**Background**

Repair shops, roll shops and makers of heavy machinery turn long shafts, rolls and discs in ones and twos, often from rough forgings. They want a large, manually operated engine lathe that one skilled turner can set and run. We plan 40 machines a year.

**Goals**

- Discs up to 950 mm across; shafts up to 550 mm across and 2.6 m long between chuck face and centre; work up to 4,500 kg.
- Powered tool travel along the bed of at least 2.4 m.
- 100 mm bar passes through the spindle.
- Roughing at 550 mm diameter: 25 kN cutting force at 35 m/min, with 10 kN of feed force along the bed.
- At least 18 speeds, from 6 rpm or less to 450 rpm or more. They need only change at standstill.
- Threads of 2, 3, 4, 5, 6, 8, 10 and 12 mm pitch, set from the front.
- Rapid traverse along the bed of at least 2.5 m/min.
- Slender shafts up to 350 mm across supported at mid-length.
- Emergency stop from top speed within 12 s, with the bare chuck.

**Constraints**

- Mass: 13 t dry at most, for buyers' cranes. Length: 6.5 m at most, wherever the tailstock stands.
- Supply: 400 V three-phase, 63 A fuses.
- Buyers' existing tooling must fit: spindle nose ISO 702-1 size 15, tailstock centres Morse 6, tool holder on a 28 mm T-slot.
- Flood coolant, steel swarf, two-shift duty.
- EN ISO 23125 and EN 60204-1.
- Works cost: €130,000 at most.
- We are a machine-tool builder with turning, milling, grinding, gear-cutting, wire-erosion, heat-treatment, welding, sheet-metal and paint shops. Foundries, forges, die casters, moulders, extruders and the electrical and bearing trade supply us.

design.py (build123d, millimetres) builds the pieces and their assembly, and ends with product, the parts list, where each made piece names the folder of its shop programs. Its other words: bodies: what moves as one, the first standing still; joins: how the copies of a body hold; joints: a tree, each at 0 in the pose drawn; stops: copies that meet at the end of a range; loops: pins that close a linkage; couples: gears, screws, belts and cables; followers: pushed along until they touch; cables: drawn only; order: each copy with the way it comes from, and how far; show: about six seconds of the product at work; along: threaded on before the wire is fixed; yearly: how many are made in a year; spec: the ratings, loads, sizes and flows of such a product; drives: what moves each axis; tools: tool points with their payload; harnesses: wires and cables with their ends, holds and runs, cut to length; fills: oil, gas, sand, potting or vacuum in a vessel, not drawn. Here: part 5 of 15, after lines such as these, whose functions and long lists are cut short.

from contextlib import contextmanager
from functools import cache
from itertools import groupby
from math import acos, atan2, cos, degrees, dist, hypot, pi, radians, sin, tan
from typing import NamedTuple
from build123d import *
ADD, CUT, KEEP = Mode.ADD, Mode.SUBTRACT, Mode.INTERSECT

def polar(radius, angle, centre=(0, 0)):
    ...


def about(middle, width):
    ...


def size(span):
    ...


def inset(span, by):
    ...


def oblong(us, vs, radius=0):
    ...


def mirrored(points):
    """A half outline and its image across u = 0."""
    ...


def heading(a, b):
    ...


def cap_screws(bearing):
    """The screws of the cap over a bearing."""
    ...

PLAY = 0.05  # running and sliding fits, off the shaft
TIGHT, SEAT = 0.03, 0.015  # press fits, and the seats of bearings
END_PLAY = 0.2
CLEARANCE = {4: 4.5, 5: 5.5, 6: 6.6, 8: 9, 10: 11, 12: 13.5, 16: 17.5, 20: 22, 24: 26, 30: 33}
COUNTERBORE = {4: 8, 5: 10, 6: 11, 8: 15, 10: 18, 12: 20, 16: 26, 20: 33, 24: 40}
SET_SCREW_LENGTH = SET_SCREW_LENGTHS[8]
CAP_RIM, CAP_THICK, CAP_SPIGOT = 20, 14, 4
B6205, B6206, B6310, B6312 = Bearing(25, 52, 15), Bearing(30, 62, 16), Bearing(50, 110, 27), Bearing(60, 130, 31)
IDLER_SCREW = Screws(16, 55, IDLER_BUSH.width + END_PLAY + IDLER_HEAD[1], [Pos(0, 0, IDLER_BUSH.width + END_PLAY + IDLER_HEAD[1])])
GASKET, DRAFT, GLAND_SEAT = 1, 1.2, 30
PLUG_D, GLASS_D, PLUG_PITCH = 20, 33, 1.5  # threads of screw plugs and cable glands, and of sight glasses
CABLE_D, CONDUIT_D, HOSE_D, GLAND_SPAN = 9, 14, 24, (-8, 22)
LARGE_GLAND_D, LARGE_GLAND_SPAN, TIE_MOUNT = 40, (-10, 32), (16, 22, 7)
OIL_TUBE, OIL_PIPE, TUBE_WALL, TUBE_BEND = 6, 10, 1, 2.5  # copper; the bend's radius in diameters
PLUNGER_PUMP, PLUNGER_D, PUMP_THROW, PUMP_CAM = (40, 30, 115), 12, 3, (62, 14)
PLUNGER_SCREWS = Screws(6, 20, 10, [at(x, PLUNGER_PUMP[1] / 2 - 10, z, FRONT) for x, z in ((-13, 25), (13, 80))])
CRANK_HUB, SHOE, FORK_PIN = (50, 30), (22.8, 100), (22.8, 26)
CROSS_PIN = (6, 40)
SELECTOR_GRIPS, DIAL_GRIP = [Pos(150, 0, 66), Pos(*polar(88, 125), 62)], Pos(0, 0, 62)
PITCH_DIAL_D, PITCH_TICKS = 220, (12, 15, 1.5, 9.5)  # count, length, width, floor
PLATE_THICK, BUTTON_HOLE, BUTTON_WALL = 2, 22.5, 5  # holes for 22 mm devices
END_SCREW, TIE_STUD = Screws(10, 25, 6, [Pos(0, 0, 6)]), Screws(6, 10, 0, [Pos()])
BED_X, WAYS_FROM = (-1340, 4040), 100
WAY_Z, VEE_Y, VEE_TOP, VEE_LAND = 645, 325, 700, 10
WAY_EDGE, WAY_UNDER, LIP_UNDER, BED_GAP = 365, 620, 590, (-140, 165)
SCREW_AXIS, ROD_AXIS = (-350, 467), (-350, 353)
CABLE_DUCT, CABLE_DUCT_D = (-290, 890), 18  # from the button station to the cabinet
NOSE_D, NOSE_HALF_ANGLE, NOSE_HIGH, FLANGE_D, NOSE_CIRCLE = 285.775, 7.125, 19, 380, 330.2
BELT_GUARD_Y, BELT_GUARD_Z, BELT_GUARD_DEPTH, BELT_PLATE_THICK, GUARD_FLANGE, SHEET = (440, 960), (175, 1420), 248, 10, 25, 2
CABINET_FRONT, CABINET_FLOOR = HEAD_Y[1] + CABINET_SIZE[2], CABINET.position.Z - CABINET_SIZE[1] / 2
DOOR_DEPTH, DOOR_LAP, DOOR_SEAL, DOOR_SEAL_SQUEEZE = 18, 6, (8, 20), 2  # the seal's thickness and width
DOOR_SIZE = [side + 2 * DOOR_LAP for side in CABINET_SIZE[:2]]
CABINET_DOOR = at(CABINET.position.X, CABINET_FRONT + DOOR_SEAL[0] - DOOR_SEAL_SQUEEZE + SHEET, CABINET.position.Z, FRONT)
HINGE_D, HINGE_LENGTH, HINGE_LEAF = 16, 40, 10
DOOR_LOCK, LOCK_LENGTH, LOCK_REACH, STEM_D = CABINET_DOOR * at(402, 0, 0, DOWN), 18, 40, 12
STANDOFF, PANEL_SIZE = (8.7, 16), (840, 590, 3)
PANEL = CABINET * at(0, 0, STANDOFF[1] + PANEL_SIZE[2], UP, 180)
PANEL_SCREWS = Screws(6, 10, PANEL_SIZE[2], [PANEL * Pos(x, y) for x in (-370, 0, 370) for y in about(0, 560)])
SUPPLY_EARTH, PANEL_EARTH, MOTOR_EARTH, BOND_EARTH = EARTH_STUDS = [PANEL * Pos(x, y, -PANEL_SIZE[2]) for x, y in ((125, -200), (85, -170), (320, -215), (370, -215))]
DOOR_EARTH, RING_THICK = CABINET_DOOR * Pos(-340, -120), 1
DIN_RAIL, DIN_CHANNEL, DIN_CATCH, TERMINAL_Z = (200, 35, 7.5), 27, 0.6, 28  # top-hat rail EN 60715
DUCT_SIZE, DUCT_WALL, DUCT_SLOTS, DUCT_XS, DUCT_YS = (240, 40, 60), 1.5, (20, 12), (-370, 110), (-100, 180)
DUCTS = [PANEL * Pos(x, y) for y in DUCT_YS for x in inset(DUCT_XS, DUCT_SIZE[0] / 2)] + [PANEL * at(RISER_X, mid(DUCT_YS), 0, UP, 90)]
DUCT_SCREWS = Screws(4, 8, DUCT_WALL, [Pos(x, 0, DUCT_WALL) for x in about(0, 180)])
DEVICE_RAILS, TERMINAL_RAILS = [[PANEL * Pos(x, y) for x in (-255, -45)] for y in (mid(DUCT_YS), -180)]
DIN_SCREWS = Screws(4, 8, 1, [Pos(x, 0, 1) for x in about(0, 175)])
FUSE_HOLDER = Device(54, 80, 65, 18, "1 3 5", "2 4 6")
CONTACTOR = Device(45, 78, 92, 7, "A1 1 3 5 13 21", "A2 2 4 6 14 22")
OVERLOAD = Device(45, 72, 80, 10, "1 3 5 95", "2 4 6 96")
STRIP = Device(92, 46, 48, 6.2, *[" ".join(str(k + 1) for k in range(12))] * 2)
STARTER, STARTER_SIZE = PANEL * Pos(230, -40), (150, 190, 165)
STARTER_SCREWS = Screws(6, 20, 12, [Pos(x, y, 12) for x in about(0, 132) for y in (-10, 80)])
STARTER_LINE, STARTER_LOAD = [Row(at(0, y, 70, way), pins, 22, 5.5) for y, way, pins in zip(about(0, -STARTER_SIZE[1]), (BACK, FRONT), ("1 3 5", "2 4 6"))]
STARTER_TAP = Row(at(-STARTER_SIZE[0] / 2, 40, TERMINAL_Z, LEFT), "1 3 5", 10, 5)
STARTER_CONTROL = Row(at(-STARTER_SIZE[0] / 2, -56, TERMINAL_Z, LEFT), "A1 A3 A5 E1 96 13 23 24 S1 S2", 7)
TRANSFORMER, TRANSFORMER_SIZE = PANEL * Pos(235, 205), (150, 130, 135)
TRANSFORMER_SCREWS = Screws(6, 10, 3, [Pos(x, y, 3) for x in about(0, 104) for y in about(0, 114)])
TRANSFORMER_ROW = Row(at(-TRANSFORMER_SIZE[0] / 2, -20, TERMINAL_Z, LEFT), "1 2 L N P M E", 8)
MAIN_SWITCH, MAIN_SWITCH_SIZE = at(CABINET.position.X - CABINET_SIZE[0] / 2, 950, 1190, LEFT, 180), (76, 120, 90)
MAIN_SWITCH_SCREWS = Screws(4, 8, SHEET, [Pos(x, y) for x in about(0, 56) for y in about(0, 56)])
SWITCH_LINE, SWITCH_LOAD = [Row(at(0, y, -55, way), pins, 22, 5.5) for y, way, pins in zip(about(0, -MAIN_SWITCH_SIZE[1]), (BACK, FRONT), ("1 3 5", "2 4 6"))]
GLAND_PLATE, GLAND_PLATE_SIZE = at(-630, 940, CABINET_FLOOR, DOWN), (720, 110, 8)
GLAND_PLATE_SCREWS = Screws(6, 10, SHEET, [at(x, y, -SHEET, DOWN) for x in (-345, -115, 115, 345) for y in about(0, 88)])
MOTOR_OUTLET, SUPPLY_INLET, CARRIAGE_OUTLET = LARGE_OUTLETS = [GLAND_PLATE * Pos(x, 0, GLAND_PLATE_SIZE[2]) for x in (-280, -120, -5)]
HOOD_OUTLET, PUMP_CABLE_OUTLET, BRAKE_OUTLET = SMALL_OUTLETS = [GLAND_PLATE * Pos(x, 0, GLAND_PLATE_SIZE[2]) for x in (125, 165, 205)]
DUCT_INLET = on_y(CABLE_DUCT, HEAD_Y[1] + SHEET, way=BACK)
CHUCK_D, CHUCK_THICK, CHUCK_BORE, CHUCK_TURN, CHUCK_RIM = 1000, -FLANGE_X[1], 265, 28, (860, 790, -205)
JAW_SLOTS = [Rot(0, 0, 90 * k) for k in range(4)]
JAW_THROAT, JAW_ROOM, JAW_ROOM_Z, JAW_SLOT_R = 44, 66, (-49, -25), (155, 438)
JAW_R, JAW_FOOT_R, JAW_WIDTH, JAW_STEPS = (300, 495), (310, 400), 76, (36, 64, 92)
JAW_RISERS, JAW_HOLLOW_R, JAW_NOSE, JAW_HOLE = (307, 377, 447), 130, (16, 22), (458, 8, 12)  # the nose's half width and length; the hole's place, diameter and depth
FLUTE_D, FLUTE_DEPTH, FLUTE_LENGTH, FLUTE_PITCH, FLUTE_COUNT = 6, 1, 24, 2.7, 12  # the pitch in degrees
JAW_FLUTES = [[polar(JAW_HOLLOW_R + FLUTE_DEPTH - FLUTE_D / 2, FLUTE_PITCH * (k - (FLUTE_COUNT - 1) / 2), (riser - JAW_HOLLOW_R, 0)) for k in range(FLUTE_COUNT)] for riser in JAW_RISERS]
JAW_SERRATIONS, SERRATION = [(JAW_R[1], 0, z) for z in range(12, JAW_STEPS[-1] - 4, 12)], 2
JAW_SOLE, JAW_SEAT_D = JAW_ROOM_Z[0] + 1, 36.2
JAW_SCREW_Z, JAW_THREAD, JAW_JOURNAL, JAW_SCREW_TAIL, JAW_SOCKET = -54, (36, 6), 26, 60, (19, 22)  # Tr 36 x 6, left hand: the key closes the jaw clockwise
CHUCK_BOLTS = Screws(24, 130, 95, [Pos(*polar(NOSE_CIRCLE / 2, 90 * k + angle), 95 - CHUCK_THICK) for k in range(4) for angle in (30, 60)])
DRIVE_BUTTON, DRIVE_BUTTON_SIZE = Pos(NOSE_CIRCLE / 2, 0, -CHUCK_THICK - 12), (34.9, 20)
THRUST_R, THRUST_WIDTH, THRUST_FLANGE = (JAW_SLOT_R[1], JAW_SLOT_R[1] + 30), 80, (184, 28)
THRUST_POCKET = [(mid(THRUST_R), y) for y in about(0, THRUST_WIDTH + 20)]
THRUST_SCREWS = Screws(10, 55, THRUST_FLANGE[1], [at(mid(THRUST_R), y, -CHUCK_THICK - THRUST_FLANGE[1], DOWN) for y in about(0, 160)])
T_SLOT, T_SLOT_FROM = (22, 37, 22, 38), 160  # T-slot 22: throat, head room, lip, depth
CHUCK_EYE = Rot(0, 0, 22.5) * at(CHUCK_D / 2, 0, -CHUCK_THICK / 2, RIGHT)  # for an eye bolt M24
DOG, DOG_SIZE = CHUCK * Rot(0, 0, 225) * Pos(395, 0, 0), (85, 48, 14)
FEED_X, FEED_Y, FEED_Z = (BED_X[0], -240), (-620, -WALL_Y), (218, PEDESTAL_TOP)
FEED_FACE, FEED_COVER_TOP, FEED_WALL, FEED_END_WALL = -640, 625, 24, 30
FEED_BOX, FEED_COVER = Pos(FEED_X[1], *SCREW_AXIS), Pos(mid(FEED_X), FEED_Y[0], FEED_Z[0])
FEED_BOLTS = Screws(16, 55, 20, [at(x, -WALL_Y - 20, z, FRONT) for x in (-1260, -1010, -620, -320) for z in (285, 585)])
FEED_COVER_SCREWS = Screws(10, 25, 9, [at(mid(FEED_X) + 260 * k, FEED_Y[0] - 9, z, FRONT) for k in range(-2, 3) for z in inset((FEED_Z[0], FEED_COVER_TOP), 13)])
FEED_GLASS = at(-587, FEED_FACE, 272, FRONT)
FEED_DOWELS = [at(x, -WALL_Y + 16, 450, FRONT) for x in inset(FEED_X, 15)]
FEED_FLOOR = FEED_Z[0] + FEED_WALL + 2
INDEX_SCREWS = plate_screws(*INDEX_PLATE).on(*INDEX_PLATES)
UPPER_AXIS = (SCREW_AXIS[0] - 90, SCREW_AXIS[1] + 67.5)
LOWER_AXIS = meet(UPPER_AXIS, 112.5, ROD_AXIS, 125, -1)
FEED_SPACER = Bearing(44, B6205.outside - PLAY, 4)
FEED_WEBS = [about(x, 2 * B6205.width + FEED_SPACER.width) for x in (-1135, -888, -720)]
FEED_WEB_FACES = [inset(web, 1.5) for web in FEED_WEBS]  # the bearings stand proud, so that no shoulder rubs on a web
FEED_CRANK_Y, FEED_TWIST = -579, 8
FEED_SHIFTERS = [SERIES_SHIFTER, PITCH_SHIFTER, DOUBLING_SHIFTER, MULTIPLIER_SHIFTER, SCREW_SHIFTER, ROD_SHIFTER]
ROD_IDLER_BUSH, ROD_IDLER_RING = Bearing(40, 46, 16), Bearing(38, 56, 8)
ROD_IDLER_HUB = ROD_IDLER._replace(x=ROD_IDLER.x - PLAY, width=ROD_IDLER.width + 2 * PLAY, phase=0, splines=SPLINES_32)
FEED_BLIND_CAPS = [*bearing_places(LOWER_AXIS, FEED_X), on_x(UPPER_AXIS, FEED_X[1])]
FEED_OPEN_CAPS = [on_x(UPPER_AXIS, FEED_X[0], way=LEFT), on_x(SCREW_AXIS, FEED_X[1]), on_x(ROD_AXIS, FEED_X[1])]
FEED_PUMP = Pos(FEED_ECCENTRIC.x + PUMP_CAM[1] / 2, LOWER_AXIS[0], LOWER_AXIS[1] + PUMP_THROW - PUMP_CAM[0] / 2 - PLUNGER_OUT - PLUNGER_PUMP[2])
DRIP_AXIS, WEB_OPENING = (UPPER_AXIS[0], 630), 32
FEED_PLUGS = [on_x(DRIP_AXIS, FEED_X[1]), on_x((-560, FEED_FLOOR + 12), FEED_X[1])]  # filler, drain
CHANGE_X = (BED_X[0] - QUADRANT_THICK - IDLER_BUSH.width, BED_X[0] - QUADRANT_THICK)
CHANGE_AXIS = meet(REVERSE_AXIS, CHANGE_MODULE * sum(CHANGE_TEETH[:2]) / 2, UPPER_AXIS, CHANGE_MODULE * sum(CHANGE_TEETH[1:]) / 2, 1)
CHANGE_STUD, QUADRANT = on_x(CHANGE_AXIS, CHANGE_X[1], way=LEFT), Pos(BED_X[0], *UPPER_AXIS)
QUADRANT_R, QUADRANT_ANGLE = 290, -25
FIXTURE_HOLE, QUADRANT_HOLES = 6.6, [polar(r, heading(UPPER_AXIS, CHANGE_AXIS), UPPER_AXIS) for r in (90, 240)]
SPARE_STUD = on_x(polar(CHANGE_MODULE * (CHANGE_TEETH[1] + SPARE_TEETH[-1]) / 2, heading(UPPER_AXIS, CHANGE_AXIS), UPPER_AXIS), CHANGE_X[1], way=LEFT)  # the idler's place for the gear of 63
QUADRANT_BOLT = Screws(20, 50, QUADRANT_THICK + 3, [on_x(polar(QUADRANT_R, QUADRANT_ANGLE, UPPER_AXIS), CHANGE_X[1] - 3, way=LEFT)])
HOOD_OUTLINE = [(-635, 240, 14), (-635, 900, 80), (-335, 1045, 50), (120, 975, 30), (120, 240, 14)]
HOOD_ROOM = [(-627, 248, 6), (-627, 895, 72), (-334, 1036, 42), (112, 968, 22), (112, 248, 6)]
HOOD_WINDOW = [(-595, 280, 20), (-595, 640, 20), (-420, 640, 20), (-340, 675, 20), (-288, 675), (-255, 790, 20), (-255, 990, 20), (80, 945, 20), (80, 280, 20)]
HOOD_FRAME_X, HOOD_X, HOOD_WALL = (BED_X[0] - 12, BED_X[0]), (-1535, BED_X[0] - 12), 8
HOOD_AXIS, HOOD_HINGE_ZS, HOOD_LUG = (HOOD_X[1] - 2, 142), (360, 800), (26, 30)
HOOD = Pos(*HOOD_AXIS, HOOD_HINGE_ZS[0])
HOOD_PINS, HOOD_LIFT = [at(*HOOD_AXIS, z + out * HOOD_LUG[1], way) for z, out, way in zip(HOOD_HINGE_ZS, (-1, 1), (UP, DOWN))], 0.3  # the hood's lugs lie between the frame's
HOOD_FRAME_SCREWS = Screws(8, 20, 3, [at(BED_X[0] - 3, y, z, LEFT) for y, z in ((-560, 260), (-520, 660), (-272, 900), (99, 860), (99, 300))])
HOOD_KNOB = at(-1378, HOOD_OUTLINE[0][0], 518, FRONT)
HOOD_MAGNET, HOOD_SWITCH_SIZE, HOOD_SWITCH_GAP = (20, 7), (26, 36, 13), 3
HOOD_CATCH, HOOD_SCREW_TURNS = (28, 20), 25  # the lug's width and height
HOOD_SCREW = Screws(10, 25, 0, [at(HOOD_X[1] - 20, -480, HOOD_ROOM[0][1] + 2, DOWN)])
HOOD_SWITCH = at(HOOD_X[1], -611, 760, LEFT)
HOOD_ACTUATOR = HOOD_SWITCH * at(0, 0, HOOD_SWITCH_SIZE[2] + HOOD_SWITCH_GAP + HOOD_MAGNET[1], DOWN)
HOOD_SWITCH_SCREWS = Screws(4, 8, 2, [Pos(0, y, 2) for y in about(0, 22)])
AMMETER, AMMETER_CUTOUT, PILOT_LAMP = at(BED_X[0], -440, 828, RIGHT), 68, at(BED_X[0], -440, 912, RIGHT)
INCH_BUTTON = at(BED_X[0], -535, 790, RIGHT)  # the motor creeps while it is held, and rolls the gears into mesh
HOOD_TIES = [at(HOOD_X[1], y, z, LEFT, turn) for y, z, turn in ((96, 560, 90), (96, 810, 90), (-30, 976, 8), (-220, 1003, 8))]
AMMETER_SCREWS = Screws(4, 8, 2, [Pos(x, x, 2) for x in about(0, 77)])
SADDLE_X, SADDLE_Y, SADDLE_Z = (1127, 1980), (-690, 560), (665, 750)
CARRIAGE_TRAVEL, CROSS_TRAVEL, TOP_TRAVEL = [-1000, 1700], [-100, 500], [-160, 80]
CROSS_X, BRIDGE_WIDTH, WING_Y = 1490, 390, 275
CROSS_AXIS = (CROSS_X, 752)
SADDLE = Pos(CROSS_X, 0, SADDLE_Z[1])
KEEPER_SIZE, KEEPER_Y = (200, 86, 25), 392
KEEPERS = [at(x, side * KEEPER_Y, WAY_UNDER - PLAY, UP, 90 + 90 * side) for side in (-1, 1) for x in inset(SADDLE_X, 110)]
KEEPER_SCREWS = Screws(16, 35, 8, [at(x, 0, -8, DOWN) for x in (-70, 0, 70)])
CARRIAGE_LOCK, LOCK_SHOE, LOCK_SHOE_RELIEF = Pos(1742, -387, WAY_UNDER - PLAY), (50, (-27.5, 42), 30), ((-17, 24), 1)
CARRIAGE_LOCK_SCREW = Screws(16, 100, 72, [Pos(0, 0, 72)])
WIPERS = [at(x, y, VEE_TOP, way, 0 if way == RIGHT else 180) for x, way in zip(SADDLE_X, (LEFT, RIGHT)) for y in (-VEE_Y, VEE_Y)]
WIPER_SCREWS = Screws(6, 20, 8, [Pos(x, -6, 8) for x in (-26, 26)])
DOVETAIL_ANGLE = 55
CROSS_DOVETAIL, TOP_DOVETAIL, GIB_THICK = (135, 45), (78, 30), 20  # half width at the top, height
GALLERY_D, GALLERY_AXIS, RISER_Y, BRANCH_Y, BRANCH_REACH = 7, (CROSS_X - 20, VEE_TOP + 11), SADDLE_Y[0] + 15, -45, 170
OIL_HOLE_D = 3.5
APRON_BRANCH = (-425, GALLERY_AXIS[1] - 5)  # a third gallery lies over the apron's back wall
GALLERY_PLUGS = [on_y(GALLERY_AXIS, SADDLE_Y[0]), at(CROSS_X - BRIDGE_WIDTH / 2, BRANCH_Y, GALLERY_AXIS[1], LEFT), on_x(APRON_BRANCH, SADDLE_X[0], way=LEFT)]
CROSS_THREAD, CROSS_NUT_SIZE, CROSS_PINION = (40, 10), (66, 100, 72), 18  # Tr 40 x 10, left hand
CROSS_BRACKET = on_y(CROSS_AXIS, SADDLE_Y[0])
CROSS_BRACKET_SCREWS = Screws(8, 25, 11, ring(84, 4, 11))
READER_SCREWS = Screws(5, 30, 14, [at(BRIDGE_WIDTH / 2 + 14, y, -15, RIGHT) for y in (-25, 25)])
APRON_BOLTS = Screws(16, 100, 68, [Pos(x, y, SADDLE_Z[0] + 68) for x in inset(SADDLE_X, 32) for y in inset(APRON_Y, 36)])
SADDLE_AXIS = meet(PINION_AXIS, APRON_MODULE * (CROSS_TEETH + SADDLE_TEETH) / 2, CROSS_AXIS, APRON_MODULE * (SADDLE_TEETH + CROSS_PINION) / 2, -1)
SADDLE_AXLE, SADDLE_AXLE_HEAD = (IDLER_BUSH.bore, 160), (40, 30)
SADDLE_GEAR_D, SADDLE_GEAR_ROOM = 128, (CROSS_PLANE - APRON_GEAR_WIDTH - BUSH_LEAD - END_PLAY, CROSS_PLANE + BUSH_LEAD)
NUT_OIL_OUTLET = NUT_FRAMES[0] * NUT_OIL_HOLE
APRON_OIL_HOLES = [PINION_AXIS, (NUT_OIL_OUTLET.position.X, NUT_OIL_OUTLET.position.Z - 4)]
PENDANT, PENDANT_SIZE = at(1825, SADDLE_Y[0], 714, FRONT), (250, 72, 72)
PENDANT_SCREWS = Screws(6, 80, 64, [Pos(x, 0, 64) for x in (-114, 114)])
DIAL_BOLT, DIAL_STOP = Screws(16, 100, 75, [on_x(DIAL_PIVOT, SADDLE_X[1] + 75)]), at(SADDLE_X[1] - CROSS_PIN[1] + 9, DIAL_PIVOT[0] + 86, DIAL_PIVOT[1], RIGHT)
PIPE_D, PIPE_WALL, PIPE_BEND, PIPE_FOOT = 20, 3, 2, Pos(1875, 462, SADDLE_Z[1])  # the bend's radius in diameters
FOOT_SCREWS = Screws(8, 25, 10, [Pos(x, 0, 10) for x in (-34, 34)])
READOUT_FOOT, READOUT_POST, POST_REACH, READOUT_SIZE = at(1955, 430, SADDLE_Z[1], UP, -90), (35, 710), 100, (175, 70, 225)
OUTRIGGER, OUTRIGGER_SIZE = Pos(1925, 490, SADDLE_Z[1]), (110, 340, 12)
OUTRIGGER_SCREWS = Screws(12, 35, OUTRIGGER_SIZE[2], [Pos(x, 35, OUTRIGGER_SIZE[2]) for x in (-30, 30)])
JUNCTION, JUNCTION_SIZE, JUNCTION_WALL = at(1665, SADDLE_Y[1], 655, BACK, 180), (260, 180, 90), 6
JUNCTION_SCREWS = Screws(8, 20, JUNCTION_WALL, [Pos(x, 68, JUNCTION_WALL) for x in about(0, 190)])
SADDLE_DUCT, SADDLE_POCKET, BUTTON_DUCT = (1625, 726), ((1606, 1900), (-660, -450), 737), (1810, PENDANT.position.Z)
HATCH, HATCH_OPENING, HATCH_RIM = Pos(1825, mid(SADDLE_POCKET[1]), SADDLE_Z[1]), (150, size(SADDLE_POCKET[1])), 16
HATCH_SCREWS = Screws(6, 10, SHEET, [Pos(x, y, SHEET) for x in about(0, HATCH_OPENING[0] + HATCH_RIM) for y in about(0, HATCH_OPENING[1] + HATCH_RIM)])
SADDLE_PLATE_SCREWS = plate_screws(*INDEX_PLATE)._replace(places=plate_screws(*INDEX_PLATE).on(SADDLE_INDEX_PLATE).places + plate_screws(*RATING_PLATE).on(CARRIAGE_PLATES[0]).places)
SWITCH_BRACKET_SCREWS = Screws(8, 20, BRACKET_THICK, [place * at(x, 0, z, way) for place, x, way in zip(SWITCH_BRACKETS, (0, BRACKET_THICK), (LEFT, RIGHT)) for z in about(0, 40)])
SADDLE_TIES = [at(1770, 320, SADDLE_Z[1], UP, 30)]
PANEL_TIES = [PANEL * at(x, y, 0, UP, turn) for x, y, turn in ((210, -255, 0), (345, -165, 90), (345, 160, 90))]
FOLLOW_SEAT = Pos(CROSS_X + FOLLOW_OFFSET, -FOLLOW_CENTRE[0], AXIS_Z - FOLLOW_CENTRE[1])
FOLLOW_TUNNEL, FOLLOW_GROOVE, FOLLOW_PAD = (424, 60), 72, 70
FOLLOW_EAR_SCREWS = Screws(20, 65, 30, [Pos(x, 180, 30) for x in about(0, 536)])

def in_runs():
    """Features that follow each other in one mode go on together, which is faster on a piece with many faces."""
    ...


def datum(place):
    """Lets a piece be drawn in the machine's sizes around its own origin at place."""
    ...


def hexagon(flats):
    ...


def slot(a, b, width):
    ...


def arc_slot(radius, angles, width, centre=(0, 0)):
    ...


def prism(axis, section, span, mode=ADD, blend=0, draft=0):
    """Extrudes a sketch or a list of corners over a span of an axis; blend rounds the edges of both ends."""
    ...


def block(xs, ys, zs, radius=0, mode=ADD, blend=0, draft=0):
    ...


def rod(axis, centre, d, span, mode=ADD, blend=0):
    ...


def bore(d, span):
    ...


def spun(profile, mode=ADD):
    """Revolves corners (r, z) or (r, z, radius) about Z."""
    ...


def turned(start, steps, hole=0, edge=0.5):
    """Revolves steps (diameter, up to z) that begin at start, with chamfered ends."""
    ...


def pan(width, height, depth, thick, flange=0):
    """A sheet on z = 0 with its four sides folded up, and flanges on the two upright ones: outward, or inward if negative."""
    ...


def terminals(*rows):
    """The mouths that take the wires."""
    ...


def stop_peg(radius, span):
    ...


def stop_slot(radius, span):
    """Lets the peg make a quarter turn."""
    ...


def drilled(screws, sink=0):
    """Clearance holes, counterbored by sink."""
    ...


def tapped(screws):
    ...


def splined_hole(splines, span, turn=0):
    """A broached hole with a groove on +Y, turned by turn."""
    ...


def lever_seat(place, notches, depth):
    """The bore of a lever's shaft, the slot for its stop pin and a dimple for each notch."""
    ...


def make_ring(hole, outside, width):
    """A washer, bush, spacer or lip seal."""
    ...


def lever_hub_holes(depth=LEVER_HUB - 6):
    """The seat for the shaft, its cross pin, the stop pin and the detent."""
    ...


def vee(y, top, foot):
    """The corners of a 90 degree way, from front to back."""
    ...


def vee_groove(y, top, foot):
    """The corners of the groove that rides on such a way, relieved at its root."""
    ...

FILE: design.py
def make_cabinet_door():
    with BuildPart() as part, in_runs():
        pan(*DOOR_SIZE, DOOR_DEPTH, SHEET)
        with datum(CABINET_DOOR):
            with Locations(DOOR_LOCK):
                bore(BUTTON_HOLE, (-SHEET, 0))
            with Locations(DOOR_EARTH):
                bore(STANDOFF[0], (0, SHEET))
    return part.part


def make_door_seal():
    thick, width = DOOR_SEAL
    xs, ys = [about(0, side - 4 * SHEET) for side in DOOR_SIZE]
    with BuildPart() as part:
        block(xs, ys, (0, thick), 3)
        block(inset(xs, width), inset(ys, width), (0, thick), 3, CUT)
    return part.part


def make_door_lock():
    with BuildPart() as part:
        turned(-LOCK_LENGTH, [(22, 0), (28, 5)], STEM_D + 2 * PLAY)
        stop_slot(8.5, (-LOCK_LENGTH, 3 - LOCK_LENGTH))
    return part.part


def make_door_lock_cam():
    """A square key turns it; its cranked tongue lies behind the cabinet's flange."""
    root, tip = -LOCK_LENGTH - PLAY, CABINET_FRONT - SHEET - CABINET_DOOR.position.Y
    with BuildPart() as part:
        turned(root - 1, [(STEM_D, -2)])
        block(about(0, 7), about(0, 7), (-2, 5))
        prism("y", [(-11, root), (18, root), (29, tip), (LOCK_REACH, tip), (LOCK_REACH, tip - 4), (31, tip - 4), (20, root - 4), (-11, root - 4)], about(0, 18))
        stop_peg(8.5, (root, root + 2.5))
    return part.part


def hinge_half(side):
    """Half of a weld-on hinge: the lower one (-1) carries the pin, and reaches past the door's rim to the cabinet."""
    span = sorted((0, side * HINGE_LENGTH))
    with BuildPart() as part:
        rod("z", (0, 0), HINGE_D, span)
        block((0, HINGE_LEAF + DOOR_LAP * (side < 0)), sorted((side, side * 13)), inset(span, 1))
        rod("z", (0, 0), 8 + side * PLAY, (0, 26 + side), CUT if side > 0 else ADD)
    return part.part


# ---------------------------------------------------------------- In the cabinet


def make_mounting_plate():
    width, height, thick = PANEL_SIZE
    with BuildPart() as part, in_runs():
        block(about(0, width), about(0, height), (-thick, 0), 6)
        with datum(PANEL):
            drilled(PANEL_SCREWS)
            with Locations(*EARTH_STUDS):
                bore(STANDOFF[0], (0, thick))
            with Locations(DUCT_INLET):
                bore(GLAND_SEAT + 2, GLAND_SPAN)
            for screws in (DUCT_SCREWS.on(*DUCTS), DIN_SCREWS.on(*DEVICE_RAILS, *TERMINAL_RAILS), STARTER_SCREWS.on(STARTER), TRANSFORMER_SCREWS.on(TRANSFORMER), TIE_STUD.on(*PANEL_TIES)):
                tapped(screws)
    return part.part


def make_gland_plate():
    length, width, thick = GLAND_PLATE_SIZE
    with BuildPart() as part:
        block(about(0, length), about(0, width), (0, thick), 6)
        tapped(GLAND_PLATE_SCREWS)
        for d, places in ((LARGE_GLAND_D, LARGE_OUTLETS), (PLUG_D, SMALL_OUTLETS)):
            with datum(GLAND_PLATE), Locations(*places):
                bore(d, (-thick, 0))
    return part.part


def make_standoff():
    return make_ring(6, *STANDOFF)


@cache
def make_din_rail():
    length, width, high = DIN_RAIL
    half = DIN_CHANNEL / 2
    with BuildPart() as part:
        prism("x", mirrored([(half, 0), (half, high - 1), (width / 2, high - 1), (width / 2, high)]), about(0, length))
        block(about(0, length), about(0, DIN_CHANNEL - 2), (1, high), mode=CUT)
        drilled(DIN_SCREWS)
    return part.part


def make_wiring_duct():
    (length, width, high), (pitch, gap) = DUCT_SIZE, DUCT_SLOTS
    with BuildPart() as part:
        block(about(0, length), about(0, width), (0, high))
        block(about(0, length), about(0, width - 2 * DUCT_WALL), (DUCT_WALL, high - DUCT_WALL), mode=CUT)
        block(about(0, length), about(0, width / 2), (DUCT_WALL, high), mode=CUT)
        with GridLocations(pitch, 0, length // pitch, 1):
            block(about(0, gap), about(0, width), (10, high), mode=CUT)
        block(about((length - width) / 2, pitch), about(0, width), (10, high), mode=CUT)  # a finger is broken out where ducts meet
        drilled(DUCT_SCREWS)
    return part.part


def rail_housing(device, nose):
    """A housing that snaps over the rail, with a nose of this height between the screws of its two rows of terminals."""
    xs, (_, width, high), shoulder = about(0, device.width - END_PLAY), DIN_RAIL, TERMINAL_Z + 16
    block(xs, about(0, device.height), (high - 3, shoulder))
    block(xs, about(0, nose), (shoulder, device.depth))
    prism("x", mirrored([(width / 2 + 1, high - 3), (width / 2 - DIN_CATCH, high - 1), (width / 2, high - 1), (width / 2, high)]), xs, CUT)
    terminals(*device.rows)
    for row in device.rows:
        with Locations(*[(place * Pos(0, 0, -6)).position for place in row.places.values()]):
            bore(5, (shoulder - TERMINAL_Z - 5, shoulder))


def make_fuse_holder():
    with BuildPart() as part:
        rail_housing(FUSE_HOLDER, 45)
        with GridLocations(FUSE_HOLDER.pitch, 0, 3, 1):
            block(about(0, 14), (-18, 20), (FUSE_HOLDER.depth, FUSE_HOLDER.depth + 5), 2)
    return part.part


def make_contactor():
    with BuildPart() as part:
        rail_housing(CONTACTOR, 50)
        block(about(0, 22), about(0, 12), (CONTACTOR.depth - 4, CONTACTOR.depth), 1, CUT)
    return part.part


def make_overload_relay():
    with BuildPart() as part:
        rail_housing(OVERLOAD, 45)
        for x, d in ((-9, 16), (12, 8)):
            rod("z", (x, 0), d, (OVERLOAD.depth, OVERLOAD.depth + 3))
    return part.part


@cache
def make_terminal_strip():
    with BuildPart() as part, in_runs():
        rail_housing(STRIP, 20)
        with GridLocations(STRIP.pitch, 0, len(STRIP.upper.split()) + 1, 1):
            block(about(0, 0.6), about(0, STRIP.height), (STRIP.depth - 6, STRIP.depth), mode=CUT)
    return part.part


def make_spindle_starter():
    """Thyristors on a finned heat sink, under two interlocked line contactors and an overload relay; one row of control terminals."""
    width, height, depth = STARTER_SIZE
    with BuildPart() as part, in_runs():
        block(about(0, width), about(0, height), (0, 45), 4)
        block(about(0, width - 34), about(0, height), (45, 115))
        with GridLocations(12, 0, 9, 1):
            block(about(0, 8), about(0, height), (4, 40), mode=CUT)
        for x in about(0, 58):
            block(about(x, 55), (-10, 80), (115, depth), 3)
        block(about(0, 70), (-75, -20), (115, depth - 15), 3)
        rod("z", (0, -48), 18, (depth - 15, depth - 11))
        terminals(STARTER_LINE, STARTER_LOAD, STARTER_TAP, STARTER_CONTROL)
        drilled(STARTER_SCREWS, depth)
    return part.part


def make_control_transformer():
    width, height, depth = TRANSFORMER_SIZE
    with BuildPart() as part, in_runs():
        block(about(0, width - 26), about(0, height), (0, TRANSFORMER_SCREWS.grip), 4)
        block(about(0, width - 26), about(0, 56), (TRANSFORMER_SCREWS.grip, depth - 25))
        block(about(0, 82), about(0, 98), (24, depth - 46), 16)
        block(about(0, 90), about(0, 50), (depth - 25, depth), 3)
        block((-width / 2, 14 - width / 2), (-48, 20), (TERMINAL_Z - 12, TERMINAL_Z + 16))
        terminals(TRANSFORMER_ROW)
        drilled(TRANSFORMER_SCREWS)
    return part.part


def make_main_switch():
    """With z = 0 on the outside of the cabinet's wall."""
    width, height, depth = MAIN_SWITCH_SIZE
    with BuildPart() as part:
        block(about(0, width), about(0, height), (-SHEET - depth, -SHEET), 4)
        bore(STEM_D + 2 * PLAY, (-30, 0))
        stop_slot(8.5, (-SHEET - 4, 0))
        terminals(SWITCH_LINE, SWITCH_LOAD)
        tapped(MAIN_SWITCH_SCREWS)
    return part.part


def make_main_switch_handle():
    with BuildPart() as part:
        turned(-30, [(STEM_D, 0.5), (62, 10)], edge=1)
        block(about(0, 14), about(0, 58), (10, 34), 5)
        rod("x", (16, 22), 8, about(0, 14), CUT)  # for a padlock
        stop_peg(8.5, (-SHEET - 3, 1))
    return part.part


# ---------------------------------------------------------------- Chuck


def jaw_section(play=0, top=0):
    """The T of a jaw's slot, or with play of what slides in it."""
    low, high = JAW_ROOM_Z
    return mirrored([(JAW_THROAT / 2 - play, top), (JAW_THROAT / 2 - play, high - play), (JAW_ROOM / 2 - play, high - play), (JAW_ROOM / 2 - play, low)])


def t_slot_section(throat, room, lip, depth):
    return mirrored([(throat / 2, 1), (throat / 2, -lip), (room / 2, -lip), (room / 2, -depth)])


def make_chuck_body():
    outer, inner, back = CHUCK_RIM
    seat = NOSE_HIGH + 2
    seat_r = NOSE_D / 2 - seat * tan(radians(NOSE_HALF_ANGLE))
    with BuildPart() as part, in_runs():
        spun([(CHUCK_BORE / 2, 0), (CHUCK_D / 2 - 4, 0), (CHUCK_D / 2, -4), (CHUCK_D / 2, -CHUCK_THICK), (outer / 2 + 4, -CHUCK_THICK), (outer / 2, -CHUCK_THICK - 4), (outer / 2, back), (inner / 2, back),
              (inner / 2, -CHUCK_THICK - 6), (inner / 2 - 6, -CHUCK_THICK), (NOSE_D / 2, -CHUCK_THICK), (seat_r, seat - CHUCK_THICK), (CHUCK_BORE / 2, seat - CHUCK_THICK)])
        with Locations(*JAW_SLOTS):
            prism("x", jaw_section(), (JAW_SLOT_R[0], CHUCK_D / 2), CUT)
            rod("x", (0, JAW_SCREW_Z), JAW_SEAT_D, (JAW_SLOT_R[0], CHUCK_D / 2), CUT)
            rod("x", (0, JAW_SCREW_Z), JAW_JOURNAL, (CHUCK_BORE / 2 - 5, JAW_SLOT_R[0]), CUT)
            prism("z", slot(*THRUST_POCKET, size(THRUST_R)), (-CHUCK_THICK, JAW_ROOM_Z[0]), CUT)
            tapped(THRUST_SCREWS)
            with Locations(Rot(0, 0, 45)):
                prism("x", t_slot_section(*T_SLOT), (T_SLOT_FROM, CHUCK_D / 2), CUT)
        drilled(CHUCK_BOLTS, 45)
        with Locations(CHUCK_EYE):
            bore(24, (-50, 2))
        with Locations(DRIVE_BUTTON):
            bore(DRIVE_BUTTON_SIZE[0] + 0.8, (0, DRIVE_BUTTON_SIZE[1] + 2))
    return part.part


def chuck_jaw(sole):
    """A jaw whose foot reaches down to sole."""
    (nose_half, nose_length), (hole_x, hole_d, hole_depth), top = JAW_NOSE, JAW_HOLE, JAW_STEPS[-1]
    with BuildPart() as part, in_runs(), datum(Pos(JAW_R[0], 0, 0)):
        block(JAW_R, about(0, JAW_WIDTH), (0, top))
        for riser, floor, height, flutes in zip(JAW_RISERS, (0, *JAW_STEPS), JAW_STEPS, JAW_FLUTES):
            rod("z", (riser - JAW_HOLLOW_R, 0), 2 * JAW_HOLLOW_R, (floor, top), CUT)
            with Locations(*flutes):
                bore(FLUTE_D, (height - FLUTE_LENGTH, height))
        for side in (-1, 1):
            prism("z", [(JAW_R[1], side * nose_half), (JAW_R[1], side * JAW_WIDTH / 2), (JAW_R[1] - nose_length, side * JAW_WIDTH / 2)], (0, top), CUT)
        rod("z", (hole_x, 0), hole_d, (top - hole_depth, top), CUT)
        with Locations(*JAW_SERRATIONS):
            prism("y", [polar(SERRATION, 90 * k) for k in range(4)], about(0, JAW_WIDTH), CUT)
        prism("x", [(y, sole if z == JAW_ROOM_Z[0] else z) for y, z in jaw_section(PLAY)], JAW_FOOT_R)
        rod("x", (0, JAW_SCREW_Z), JAW_THREAD[0], JAW_FOOT_R, CUT)
    return part.part


def make_chuck_jaw():
    """Set with its hollow, fluted steps toward the axis; turned round, it grips work from 120 across with its serrated nose."""
    return chuck_jaw(JAW_SOLE)


def make_jaw_screw():
    length = size(JAW_SLOT_R)
    end = length + JAW_SCREW_TAIL
    with BuildPart() as part:
        turned(-20, [(JAW_JOURNAL - PLAY, PLAY), (JAW_THREAD[0], length - PLAY), (JAW_JOURNAL - PLAY, length + size(THRUST_R) + PLAY), (JAW_THREAD[0], end)], edge=1)
        prism("z", hexagon(JAW_SOCKET[0]), (end - JAW_SOCKET[1], end), CUT)
        bore(JAW_SOCKET[0] - 0.5, (end - JAW_SOCKET[1] - 3, end))
    return part.part


def make_jaw_thrust_block():
    """Its fork takes the grip from the screw's shoulders; the two screws in its flange only keep it in the pocket."""
    (flange, thick), top, fork = THRUST_FLANGE, JAW_ROOM_Z[0] - 1, JAW_JOURNAL + 2 * PLAY
    with BuildPart() as part, datum(Pos(JAW_SLOT_R[1], 0, 0)):
        prism("x", mirrored([(THRUST_WIDTH / 2, top), (THRUST_WIDTH / 2, -CHUCK_THICK, 10), (flange / 2, -CHUCK_THICK), (flange / 2, -CHUCK_THICK - thick)]), inset(THRUST_R, PLAY / 2))
        prism("x", slot((0, JAW_SCREW_Z), (0, 0), fork), THRUST_R, CUT)
        drilled(THRUST_SCREWS)
    return part.part


def make_t_nut():
    """DIN 508, M20 for a slot of 22."""
    with BuildPart() as part:
        prism("x", mirrored([(10.8, 14), (10.8, 0), (17.5, 0), (17.5, -14)]), about(0, 35))
        bore(20, (-14, 14))
    return part.part


def make_driving_dog():
    with BuildPart() as part:
        block(about(0, DOG_SIZE[0]), about(0, DOG_SIZE[1]), (0, DOG_SIZE[2]), 3)
        bore(CLEARANCE[20], (0, DOG_SIZE[2]))
    return part.part


# ---------------------------------------------------------------- Feed box and change gears


def make_feed_box():
    (front, back), (bottom, top) = (FEED_Y[0] + GASKET, FEED_Y[1]), FEED_Z
    walls = [FEED_X[0] + FEED_END_WALL, *[x for web in FEED_WEB_FACES for x in web], FEED_X[1] - FEED_END_WALL]
    with BuildPart() as part, in_runs(), datum(FEED_BOX):
        prism("x", [(back, bottom), (front, bottom), (front, FEED_COVER_TOP + 1), (FEED_FACE, FEED_COVER_TOP + 1), (FEED_FACE + 8, top, 14), (back, top)], FEED_X)
        for xs in zip(walls[::2], walls[1::2]):
            prism("x", [(front, FEED_FLOOR), (back - 20, FEED_FLOOR, 10), (back - 20, top - FEED_WALL, 10), (front + 35, top - FEED_WALL, 10), (front + 35, FEED_COVER_TOP - FEED_WALL), (front, FEED_COVER_TOP - FEED_WALL)], xs, CUT)
        prism("y", oblong((-560, -380), (290, 510), 20), (back - 21, back - 8), CUT)
        x, y, z = FEED_PUMP.position
        block((FEED_WEB_FACES[0][1], x + PLUNGER_PUMP[0] / 2 + 2), (y + PLUNGER_PUMP[1] / 2, y + 45), (FEED_FLOOR, z + 95))
        for web in FEED_WEB_FACES:
            rod("x", (DRIP_AXIS[0], DRIP_AXIS[1] + (WEB_OPENING - OIL_TUBE) / 2 - 2), WEB_OPENING, web, CUT)
            block(web, (-580, -530), (FEED_FLOOR, FEED_FLOOR + WEB_OPENING), mode=CUT)
        with Locations(*FEED_PLUGS):
            bore(PLUG_D, (-FEED_END_WALL, 0))
        with Locations(*FEED_DOWELS):
            bore(12, (0, 42))
        for axis in (UPPER_AXIS, LOWER_AXIS):
            rod("x", axis, B6205.outside, FEED_X, CUT)
        for axis in (SCREW_AXIS, ROD_AXIS):
            rod("x", axis, B6205.outside, (FEED_WEBS[2][1] - B6205.width, FEED_X[1]), CUT)
            rod("x", axis, FEED_SPACER.bore, FEED_WEBS[2], CUT)
        drilled(FEED_BOLTS)
        for screws in (FEED_COVER_SCREWS, cap_screws(B6205).on(*FEED_BLIND_CAPS, *FEED_OPEN_CAPS), HOOD_FRAME_SCREWS, PLUNGER_SCREWS.on(FEED_PUMP)):
            tapped(screws)
    return part.part


def make_feed_box_cover():
    with BuildPart() as part, in_runs(), datum(FEED_COVER):
        prism("y", oblong(FEED_X, (FEED_Z[0], FEED_COVER_TOP), 4), (FEED_FACE, FEED_Y[0]))
        for shifter in FEED_SHIFTERS:
            rod("y", shifter.axis, 46, (FEED_Y[0], shifter.crank_y - CRANK_HUB[1]))
            lever_seat(shifter.place, shifter.notches, shifter.crank_y - FEED_FACE)
        with Locations(FEED_GLASS):
            bore(GLASS_D, (-30, 0))
        drilled(FEED_COVER_SCREWS, 15)
        tapped(INDEX_SCREWS)
    return part.part


def make_feed_box_gasket():
    ys = (FEED_Y[0], FEED_Y[0] + GASKET)
    with BuildPart() as part, datum(FEED_COVER):
        prism("y", oblong(FEED_X, (FEED_Z[0], FEED_COVER_TOP), 4), ys)
        prism("y", oblong(inset(FEED_X, FEED_END_WALL), (FEED_FLOOR, FEED_COVER_TOP - FEED_WALL), 4), ys, CUT)
        drilled(FEED_COVER_SCREWS._replace(grip=FEED_COVER_SCREWS.grip + GASKET))
    return part.part


def make_pitch_dial():
    d, top = PITCH_DIAL_D, DIAL_GRIP.position.Z
    count, length, width, floor = PITCH_TICKS
    with BuildPart() as part, in_runs():
        spun([(0, END_PLAY), (d / 2, END_PLAY), (d / 2, 10), (d / 2 - 30, 13), (55, 13, 2), (50, top - 12, 10), (16, top), (0, top)])
        with PolarLocations(d / 2, count, -FEED_TWIST):
            prism("z", slot((-length, 0), (2, 0), width), (floor, 14), CUT)
        lever_hub_holes()
        bore(10, (top - 16, top))
    return part.part

def make_rod_idler_hub():
    hub, keeper = ROD_IDLER_HUB, ROD_IDLER_RING
    span = (-keeper.width, hub.width + hub.splines.hub_length)
    with BuildPart() as part:
        turned(span[0], [(keeper.bore + TIGHT, 0), (ROD_IDLER_BUSH.bore - PLAY, hub.width), (hub.splines.hub_d, span[1])])
        rod("y", (0, hub.screw_z), hub.splines.screw, (0, hub.splines.hub_d), CUT)
        splined_hole(hub.splines, span)
    return part.part


def make_quadrant():
    """Swings on the cap of the feed box's input shaft."""
    span, swing = (CHANGE_X[1], BED_X[0]), about(QUADRANT_ANGLE, 22)
    with BuildPart() as part, in_runs(), datum(QUADRANT):
        rod("x", UPPER_AXIS, 126, span)
        prism("x", slot(UPPER_AXIS, CHANGE_AXIS, 56), span)
        prism("x", arc_slot(QUADRANT_R, (swing[0], heading(UPPER_AXIS, CHANGE_AXIS)), 60, UPPER_AXIS), span)
        prism("x", arc_slot(QUADRANT_R, swing, CLEARANCE[QUADRANT_BOLT.d], UPPER_AXIS), span, CUT)
        rod("x", UPPER_AXIS, B6205.outside + 2 * CAP_RIM + PLAY, span, CUT)
        tapped(IDLER_SCREW.on(CHANGE_STUD, SPARE_STUD))
        for hole in QUADRANT_HOLES:
            rod("x", hole, FIXTURE_HOLE, span, CUT)  # for the mill's fixture
    return part.part


def hood_lugs(xs, side):
    d, height = HOOD_LUG
    for z, inward in zip((HOOD_HINGE_ZS[0], HOOD_HINGE_ZS[1] - HOOD_LIFT * (side > 0)), (1, -1)):
        span = sorted((z, z + side * inward * height))
        rod("z", HOOD_AXIS, d, span)
        block(xs, (HOOD_OUTLINE[-1][0] - 2, HOOD_AXIS[1]), span)
        rod("z", HOOD_AXIS, 8 + (side > 0) * 2 * PLAY, span, CUT)


def make_hood_frame():
    with BuildPart() as part, in_runs(), datum(HOOD):
        prism("x", HOOD_OUTLINE, HOOD_FRAME_X)
        prism("x", HOOD_WINDOW, HOOD_FRAME_X, CUT)
        hood_lugs(HOOD_FRAME_X, -1)
        with Locations(AMMETER):
            block(about(0, AMMETER_CUTOUT), about(0, AMMETER_CUTOUT), (-20, 0), 4, CUT)
            tapped(AMMETER_SCREWS._replace(length=20))
        with Locations(PILOT_LAMP, INCH_BUTTON):
            bore(BUTTON_HOLE, (-20, 0))
            bore(36, (-20, -BUTTON_WALL))
        drilled(HOOD_FRAME_SCREWS, 10)
        tapped(HOOD_SWITCH_SCREWS._replace(length=20).on(HOOD_SWITCH))
        tapped(TIE_STUD.on(*HOOD_TIES))
        (x, y, z), (width, height) = HOOD_SCREW.places[0].position, HOOD_CATCH
        block((x - width / 2, HOOD_FRAME_X[0]), about(y, width), (z, z + height))
        tapped(HOOD_SCREW)
    return part.part


def make_change_gear_hood():
    with BuildPart() as part, datum(HOOD):
        prism("x", HOOD_OUTLINE, HOOD_X)
        fillet(part.faces().sort_by(Axis.X)[0].edges(), 12)
        prism("x", HOOD_ROOM, (HOOD_X[0] + HOOD_WALL, HOOD_X[1] + 10), CUT, 4)
        hood_lugs((HOOD_X[1] - 14, HOOD_X[1]), 1)
        with Locations(HOOD_KNOB):
            rod("z", (0, 0), 26, (-18, -2))
            bore(10, (-18, 0))
        x, y, z = HOOD_ACTUATOR.position
        prism("x", [(HOOD_ROOM[0][0] - 1, z - 9), (y + 10, z - 9, 8), (y + 10, z + 9, 8), (HOOD_ROOM[0][0] - 1, z + 9)], (x - 30, x))
        with Locations(HOOD_ACTUATOR):
            bore(6, (-14, 0))
        with Locations(*HOOD_SCREW.places):
            bore(COUNTERBORE[HOOD_SCREW.d], (0, HOOD_WALL + 2))
    return part.part


def make_hood_switch():
    width, height, thick = HOOD_SWITCH_SIZE
    with BuildPart() as part:
        block(about(0, width), about(0, height), (0, thick), 2)
        drilled(HOOD_SWITCH_SCREWS, thick)
    return part.part


def make_ammeter():
    with BuildPart() as part:
        block(about(0, 88), about(0, 88), (0, 14), 4)
        block(about(0, AMMETER_CUTOUT - 1), about(0, AMMETER_CUTOUT - 1), (-45, 0), 5)
        block(about(0, 64), (-14, 32), (12, 14), 2, CUT)
        drilled(AMMETER_SCREWS, 12)
    return part.part


# ---------------------------------------------------------------- Saddle and slides


def dovetail(way, over=0):
    """The corners of one flank of a dovetail, from its root to over its top."""
    half, height = way
    run = 1 / tan(radians(DOVETAIL_ANGLE))
    return [(half - height * run, 0), (half + over * run, height + over)]


def dovetail_slot(way):
    """The slot over a dovetail, with room for the gib on the positive side."""
    return [*[(-u, v) for u, v in dovetail(way, 1)], (way[0] + GIB_THICK, way[1] + 1), (way[0] + GIB_THICK, 0)]


def gib_section(way):
    return [*[(u + PLAY, v) for u, v in dovetail(way, 1)], (way[0] + GIB_THICK, way[1] + 1), (way[0] + GIB_THICK, 0)]


def make_saddle():
    (front, back), (bottom, top) = SADDLE_Y, SADDLE_Z
    clear, lip, sole = 672, WAY_EDGE + 7, WAY_UNDER - PLAY
    section = [(front, bottom), (-412, bottom), (-412, sole), (-lip, sole), (-lip, clear), *vee_groove(-VEE_Y, VEE_TOP, clear), (-250, clear), (-250, 655), (170, 655), (170, 680), (262, 680), (262, clear),
               *vee_groove(VEE_Y, VEE_TOP, clear), (lip, clear), (lip, sole), (412, sole), (412, 660), (back, 700), (back, top), (front, top)]
    bridge = about(CROSS_X, BRIDGE_WIDTH)
    channel = CROSS_TRAVEL[0] - CROSS_NUT_SIZE[1] / 2
    with BuildPart() as part, in_runs(), datum(SADDLE):
        prism("x", section, SADDLE_X)
        prism("z", [(SADDLE_X[0], front), (SADDLE_X[1], front, 26), (SADDLE_X[1], back), (SADDLE_X[0], back)], (sole, top), KEEP)
        for xs in ((SADDLE_X[0] - 60, bridge[0]), (bridge[1], SADDLE_X[1] + 60)):
            block(xs, (-WING_Y, WING_Y), (WAY_UNDER, top), 40, CUT)
        for x, y, _ in (place.position for place in FOLLOW_EAR_SCREWS.on(FOLLOW_SEAT).places):
            block(about(x, FOLLOW_PAD), about(y, FOLLOW_PAD), (top, FOLLOW_SEAT.position.Z), 12)
        with Locations(SADDLE):
            prism("y", mirrored(dovetail(CROSS_DOVETAIL)), SADDLE_Y)
            block(about(0, CROSS_NUT_SIZE[0] + 8), (channel, back), (-30, CROSS_DOVETAIL[1]), mode=CUT)
        rod("y", CROSS_AXIS, 62, (front, SADDLE_GEAR_ROOM[1]), CUT)
        rod("y", CROSS_AXIS, CROSS_THREAD[0] + 4, (front, channel), CUT)
        prism("y", slot(SADDLE_AXIS, (SADDLE_AXIS[0], WAY_UNDER), SADDLE_GEAR_D), SADDLE_GEAR_ROOM, CUT)
        for d, length in (SADDLE_AXLE, SADDLE_AXLE_HEAD):
            rod("y", SADDLE_AXIS, d, (front, front + length), CUT)
        with Locations(DIAL_STOP):
            bore(CROSS_PIN[0], (0, CROSS_PIN[1]))
        for plug, depth in zip(GALLERY_PLUGS, (VEE_Y + 10 - front, BRIDGE_WIDTH / 2 + BRANCH_REACH + 5, NUT_OIL_OUTLET.position.X + 10 - SADDLE_X[0])):
            with Locations(plug):
                bore(GALLERY_D, (-depth, 0))
                bore(8, (-SET_SCREW_LENGTH - 4, 0))
        rod("z", (GALLERY_AXIS[0], RISER_Y), 6, (bottom, GALLERY_AXIS[1] + 5), CUT)
        for x in about(CROSS_X, 2 * BRANCH_REACH):
            rod("z", (x, BRANCH_Y), OIL_HOLE_D, (GALLERY_AXIS[1] - 5, top), CUT)
        for y in (-VEE_Y, VEE_Y):
            rod("z", (GALLERY_AXIS[0], y), OIL_HOLE_D, (VEE_TOP, GALLERY_AXIS[1] + 4), CUT)
        for x, _ in APRON_OIL_HOLES:
            rod("z", (x, APRON_BRANCH[0]), OIL_HOLE_D, (bottom, APRON_BRANCH[1] + 4), CUT)
        # The wires' way from the junction box to the buttons and the apron
        block(*SADDLE_POCKET[:2], (bottom, SADDLE_POCKET[2]), 8, CUT)
        rod("y", SADDLE_DUCT, CABLE_DUCT_D, (SADDLE_POCKET[1][1], back), CUT)
        rod("y", BUTTON_DUCT, CABLE_DUCT_D, (front, SADDLE_POCKET[1][0]), CUT)
        with Locations(HATCH):
            block(*[about(0, side) for side in HATCH_OPENING], (SADDLE_POCKET[2] - top, 0), 8, CUT)
        drilled(APRON_BOLTS, 20)
        drilled(CARRIAGE_LOCK_SCREW.on(CARRIAGE_LOCK), 63)
        for screws in (KEEPER_SCREWS.on(*KEEPERS), WIPER_SCREWS.on(*WIPERS), CROSS_BRACKET_SCREWS.on(CROSS_BRACKET), READER_SCREWS.on(SADDLE), PENDANT_SCREWS.on(PENDANT), DIAL_BOLT,
                       FOOT_SCREWS.on(PIPE_FOOT, READOUT_FOOT), OUTRIGGER_SCREWS.on(OUTRIGGER), JUNCTION_SCREWS.on(JUNCTION), SWITCH_BRACKET_SCREWS, TIE_STUD.on(*SADDLE_TIES),
                       HATCH_SCREWS.on(HATCH), FOLLOW_EAR_SCREWS.on(FOLLOW_SEAT), SADDLE_PLATE_SCREWS):
            tapped(screws)
    return part.part


def make_keeper_plate():
    length, width, thick = KEEPER_SIZE
    with BuildPart() as part:
        block(about(0, length), (-20, width - 20), (-thick, 0), 3)
        drilled(KEEPER_SCREWS, thick)
    return part.part


def make_carriage_lock_shoe():
    (width, ys, thick), (between, depth) = LOCK_SHOE, LOCK_SHOE_RELIEF
    with BuildPart() as part:
        block(about(0, width), ys, (-thick, 0), 3)
        block(about(0, width), between, (-depth, 0), mode=CUT)
        bore(CARRIAGE_LOCK_SCREW.d, (-thick, 0))
    return part.part


def make_apron_hatch():
    with BuildPart() as part:
        block(*[about(0, side + 2 * HATCH_RIM) for side in HATCH_OPENING], (0, SHEET), 8)
        drilled(HATCH_SCREWS)
    return part.part


def make_way_wiper():
    with BuildPart() as part:
        prism("z", [*vee(0, 0, -30), (52, -30), (52, -16, 4), (14, 22, 6), (-14, 22, 6), (-52, -16, 4), (-52, -30)], (0, WIPER_SCREWS.grip))
        drilled(WIPER_SCREWS)
    return part.part
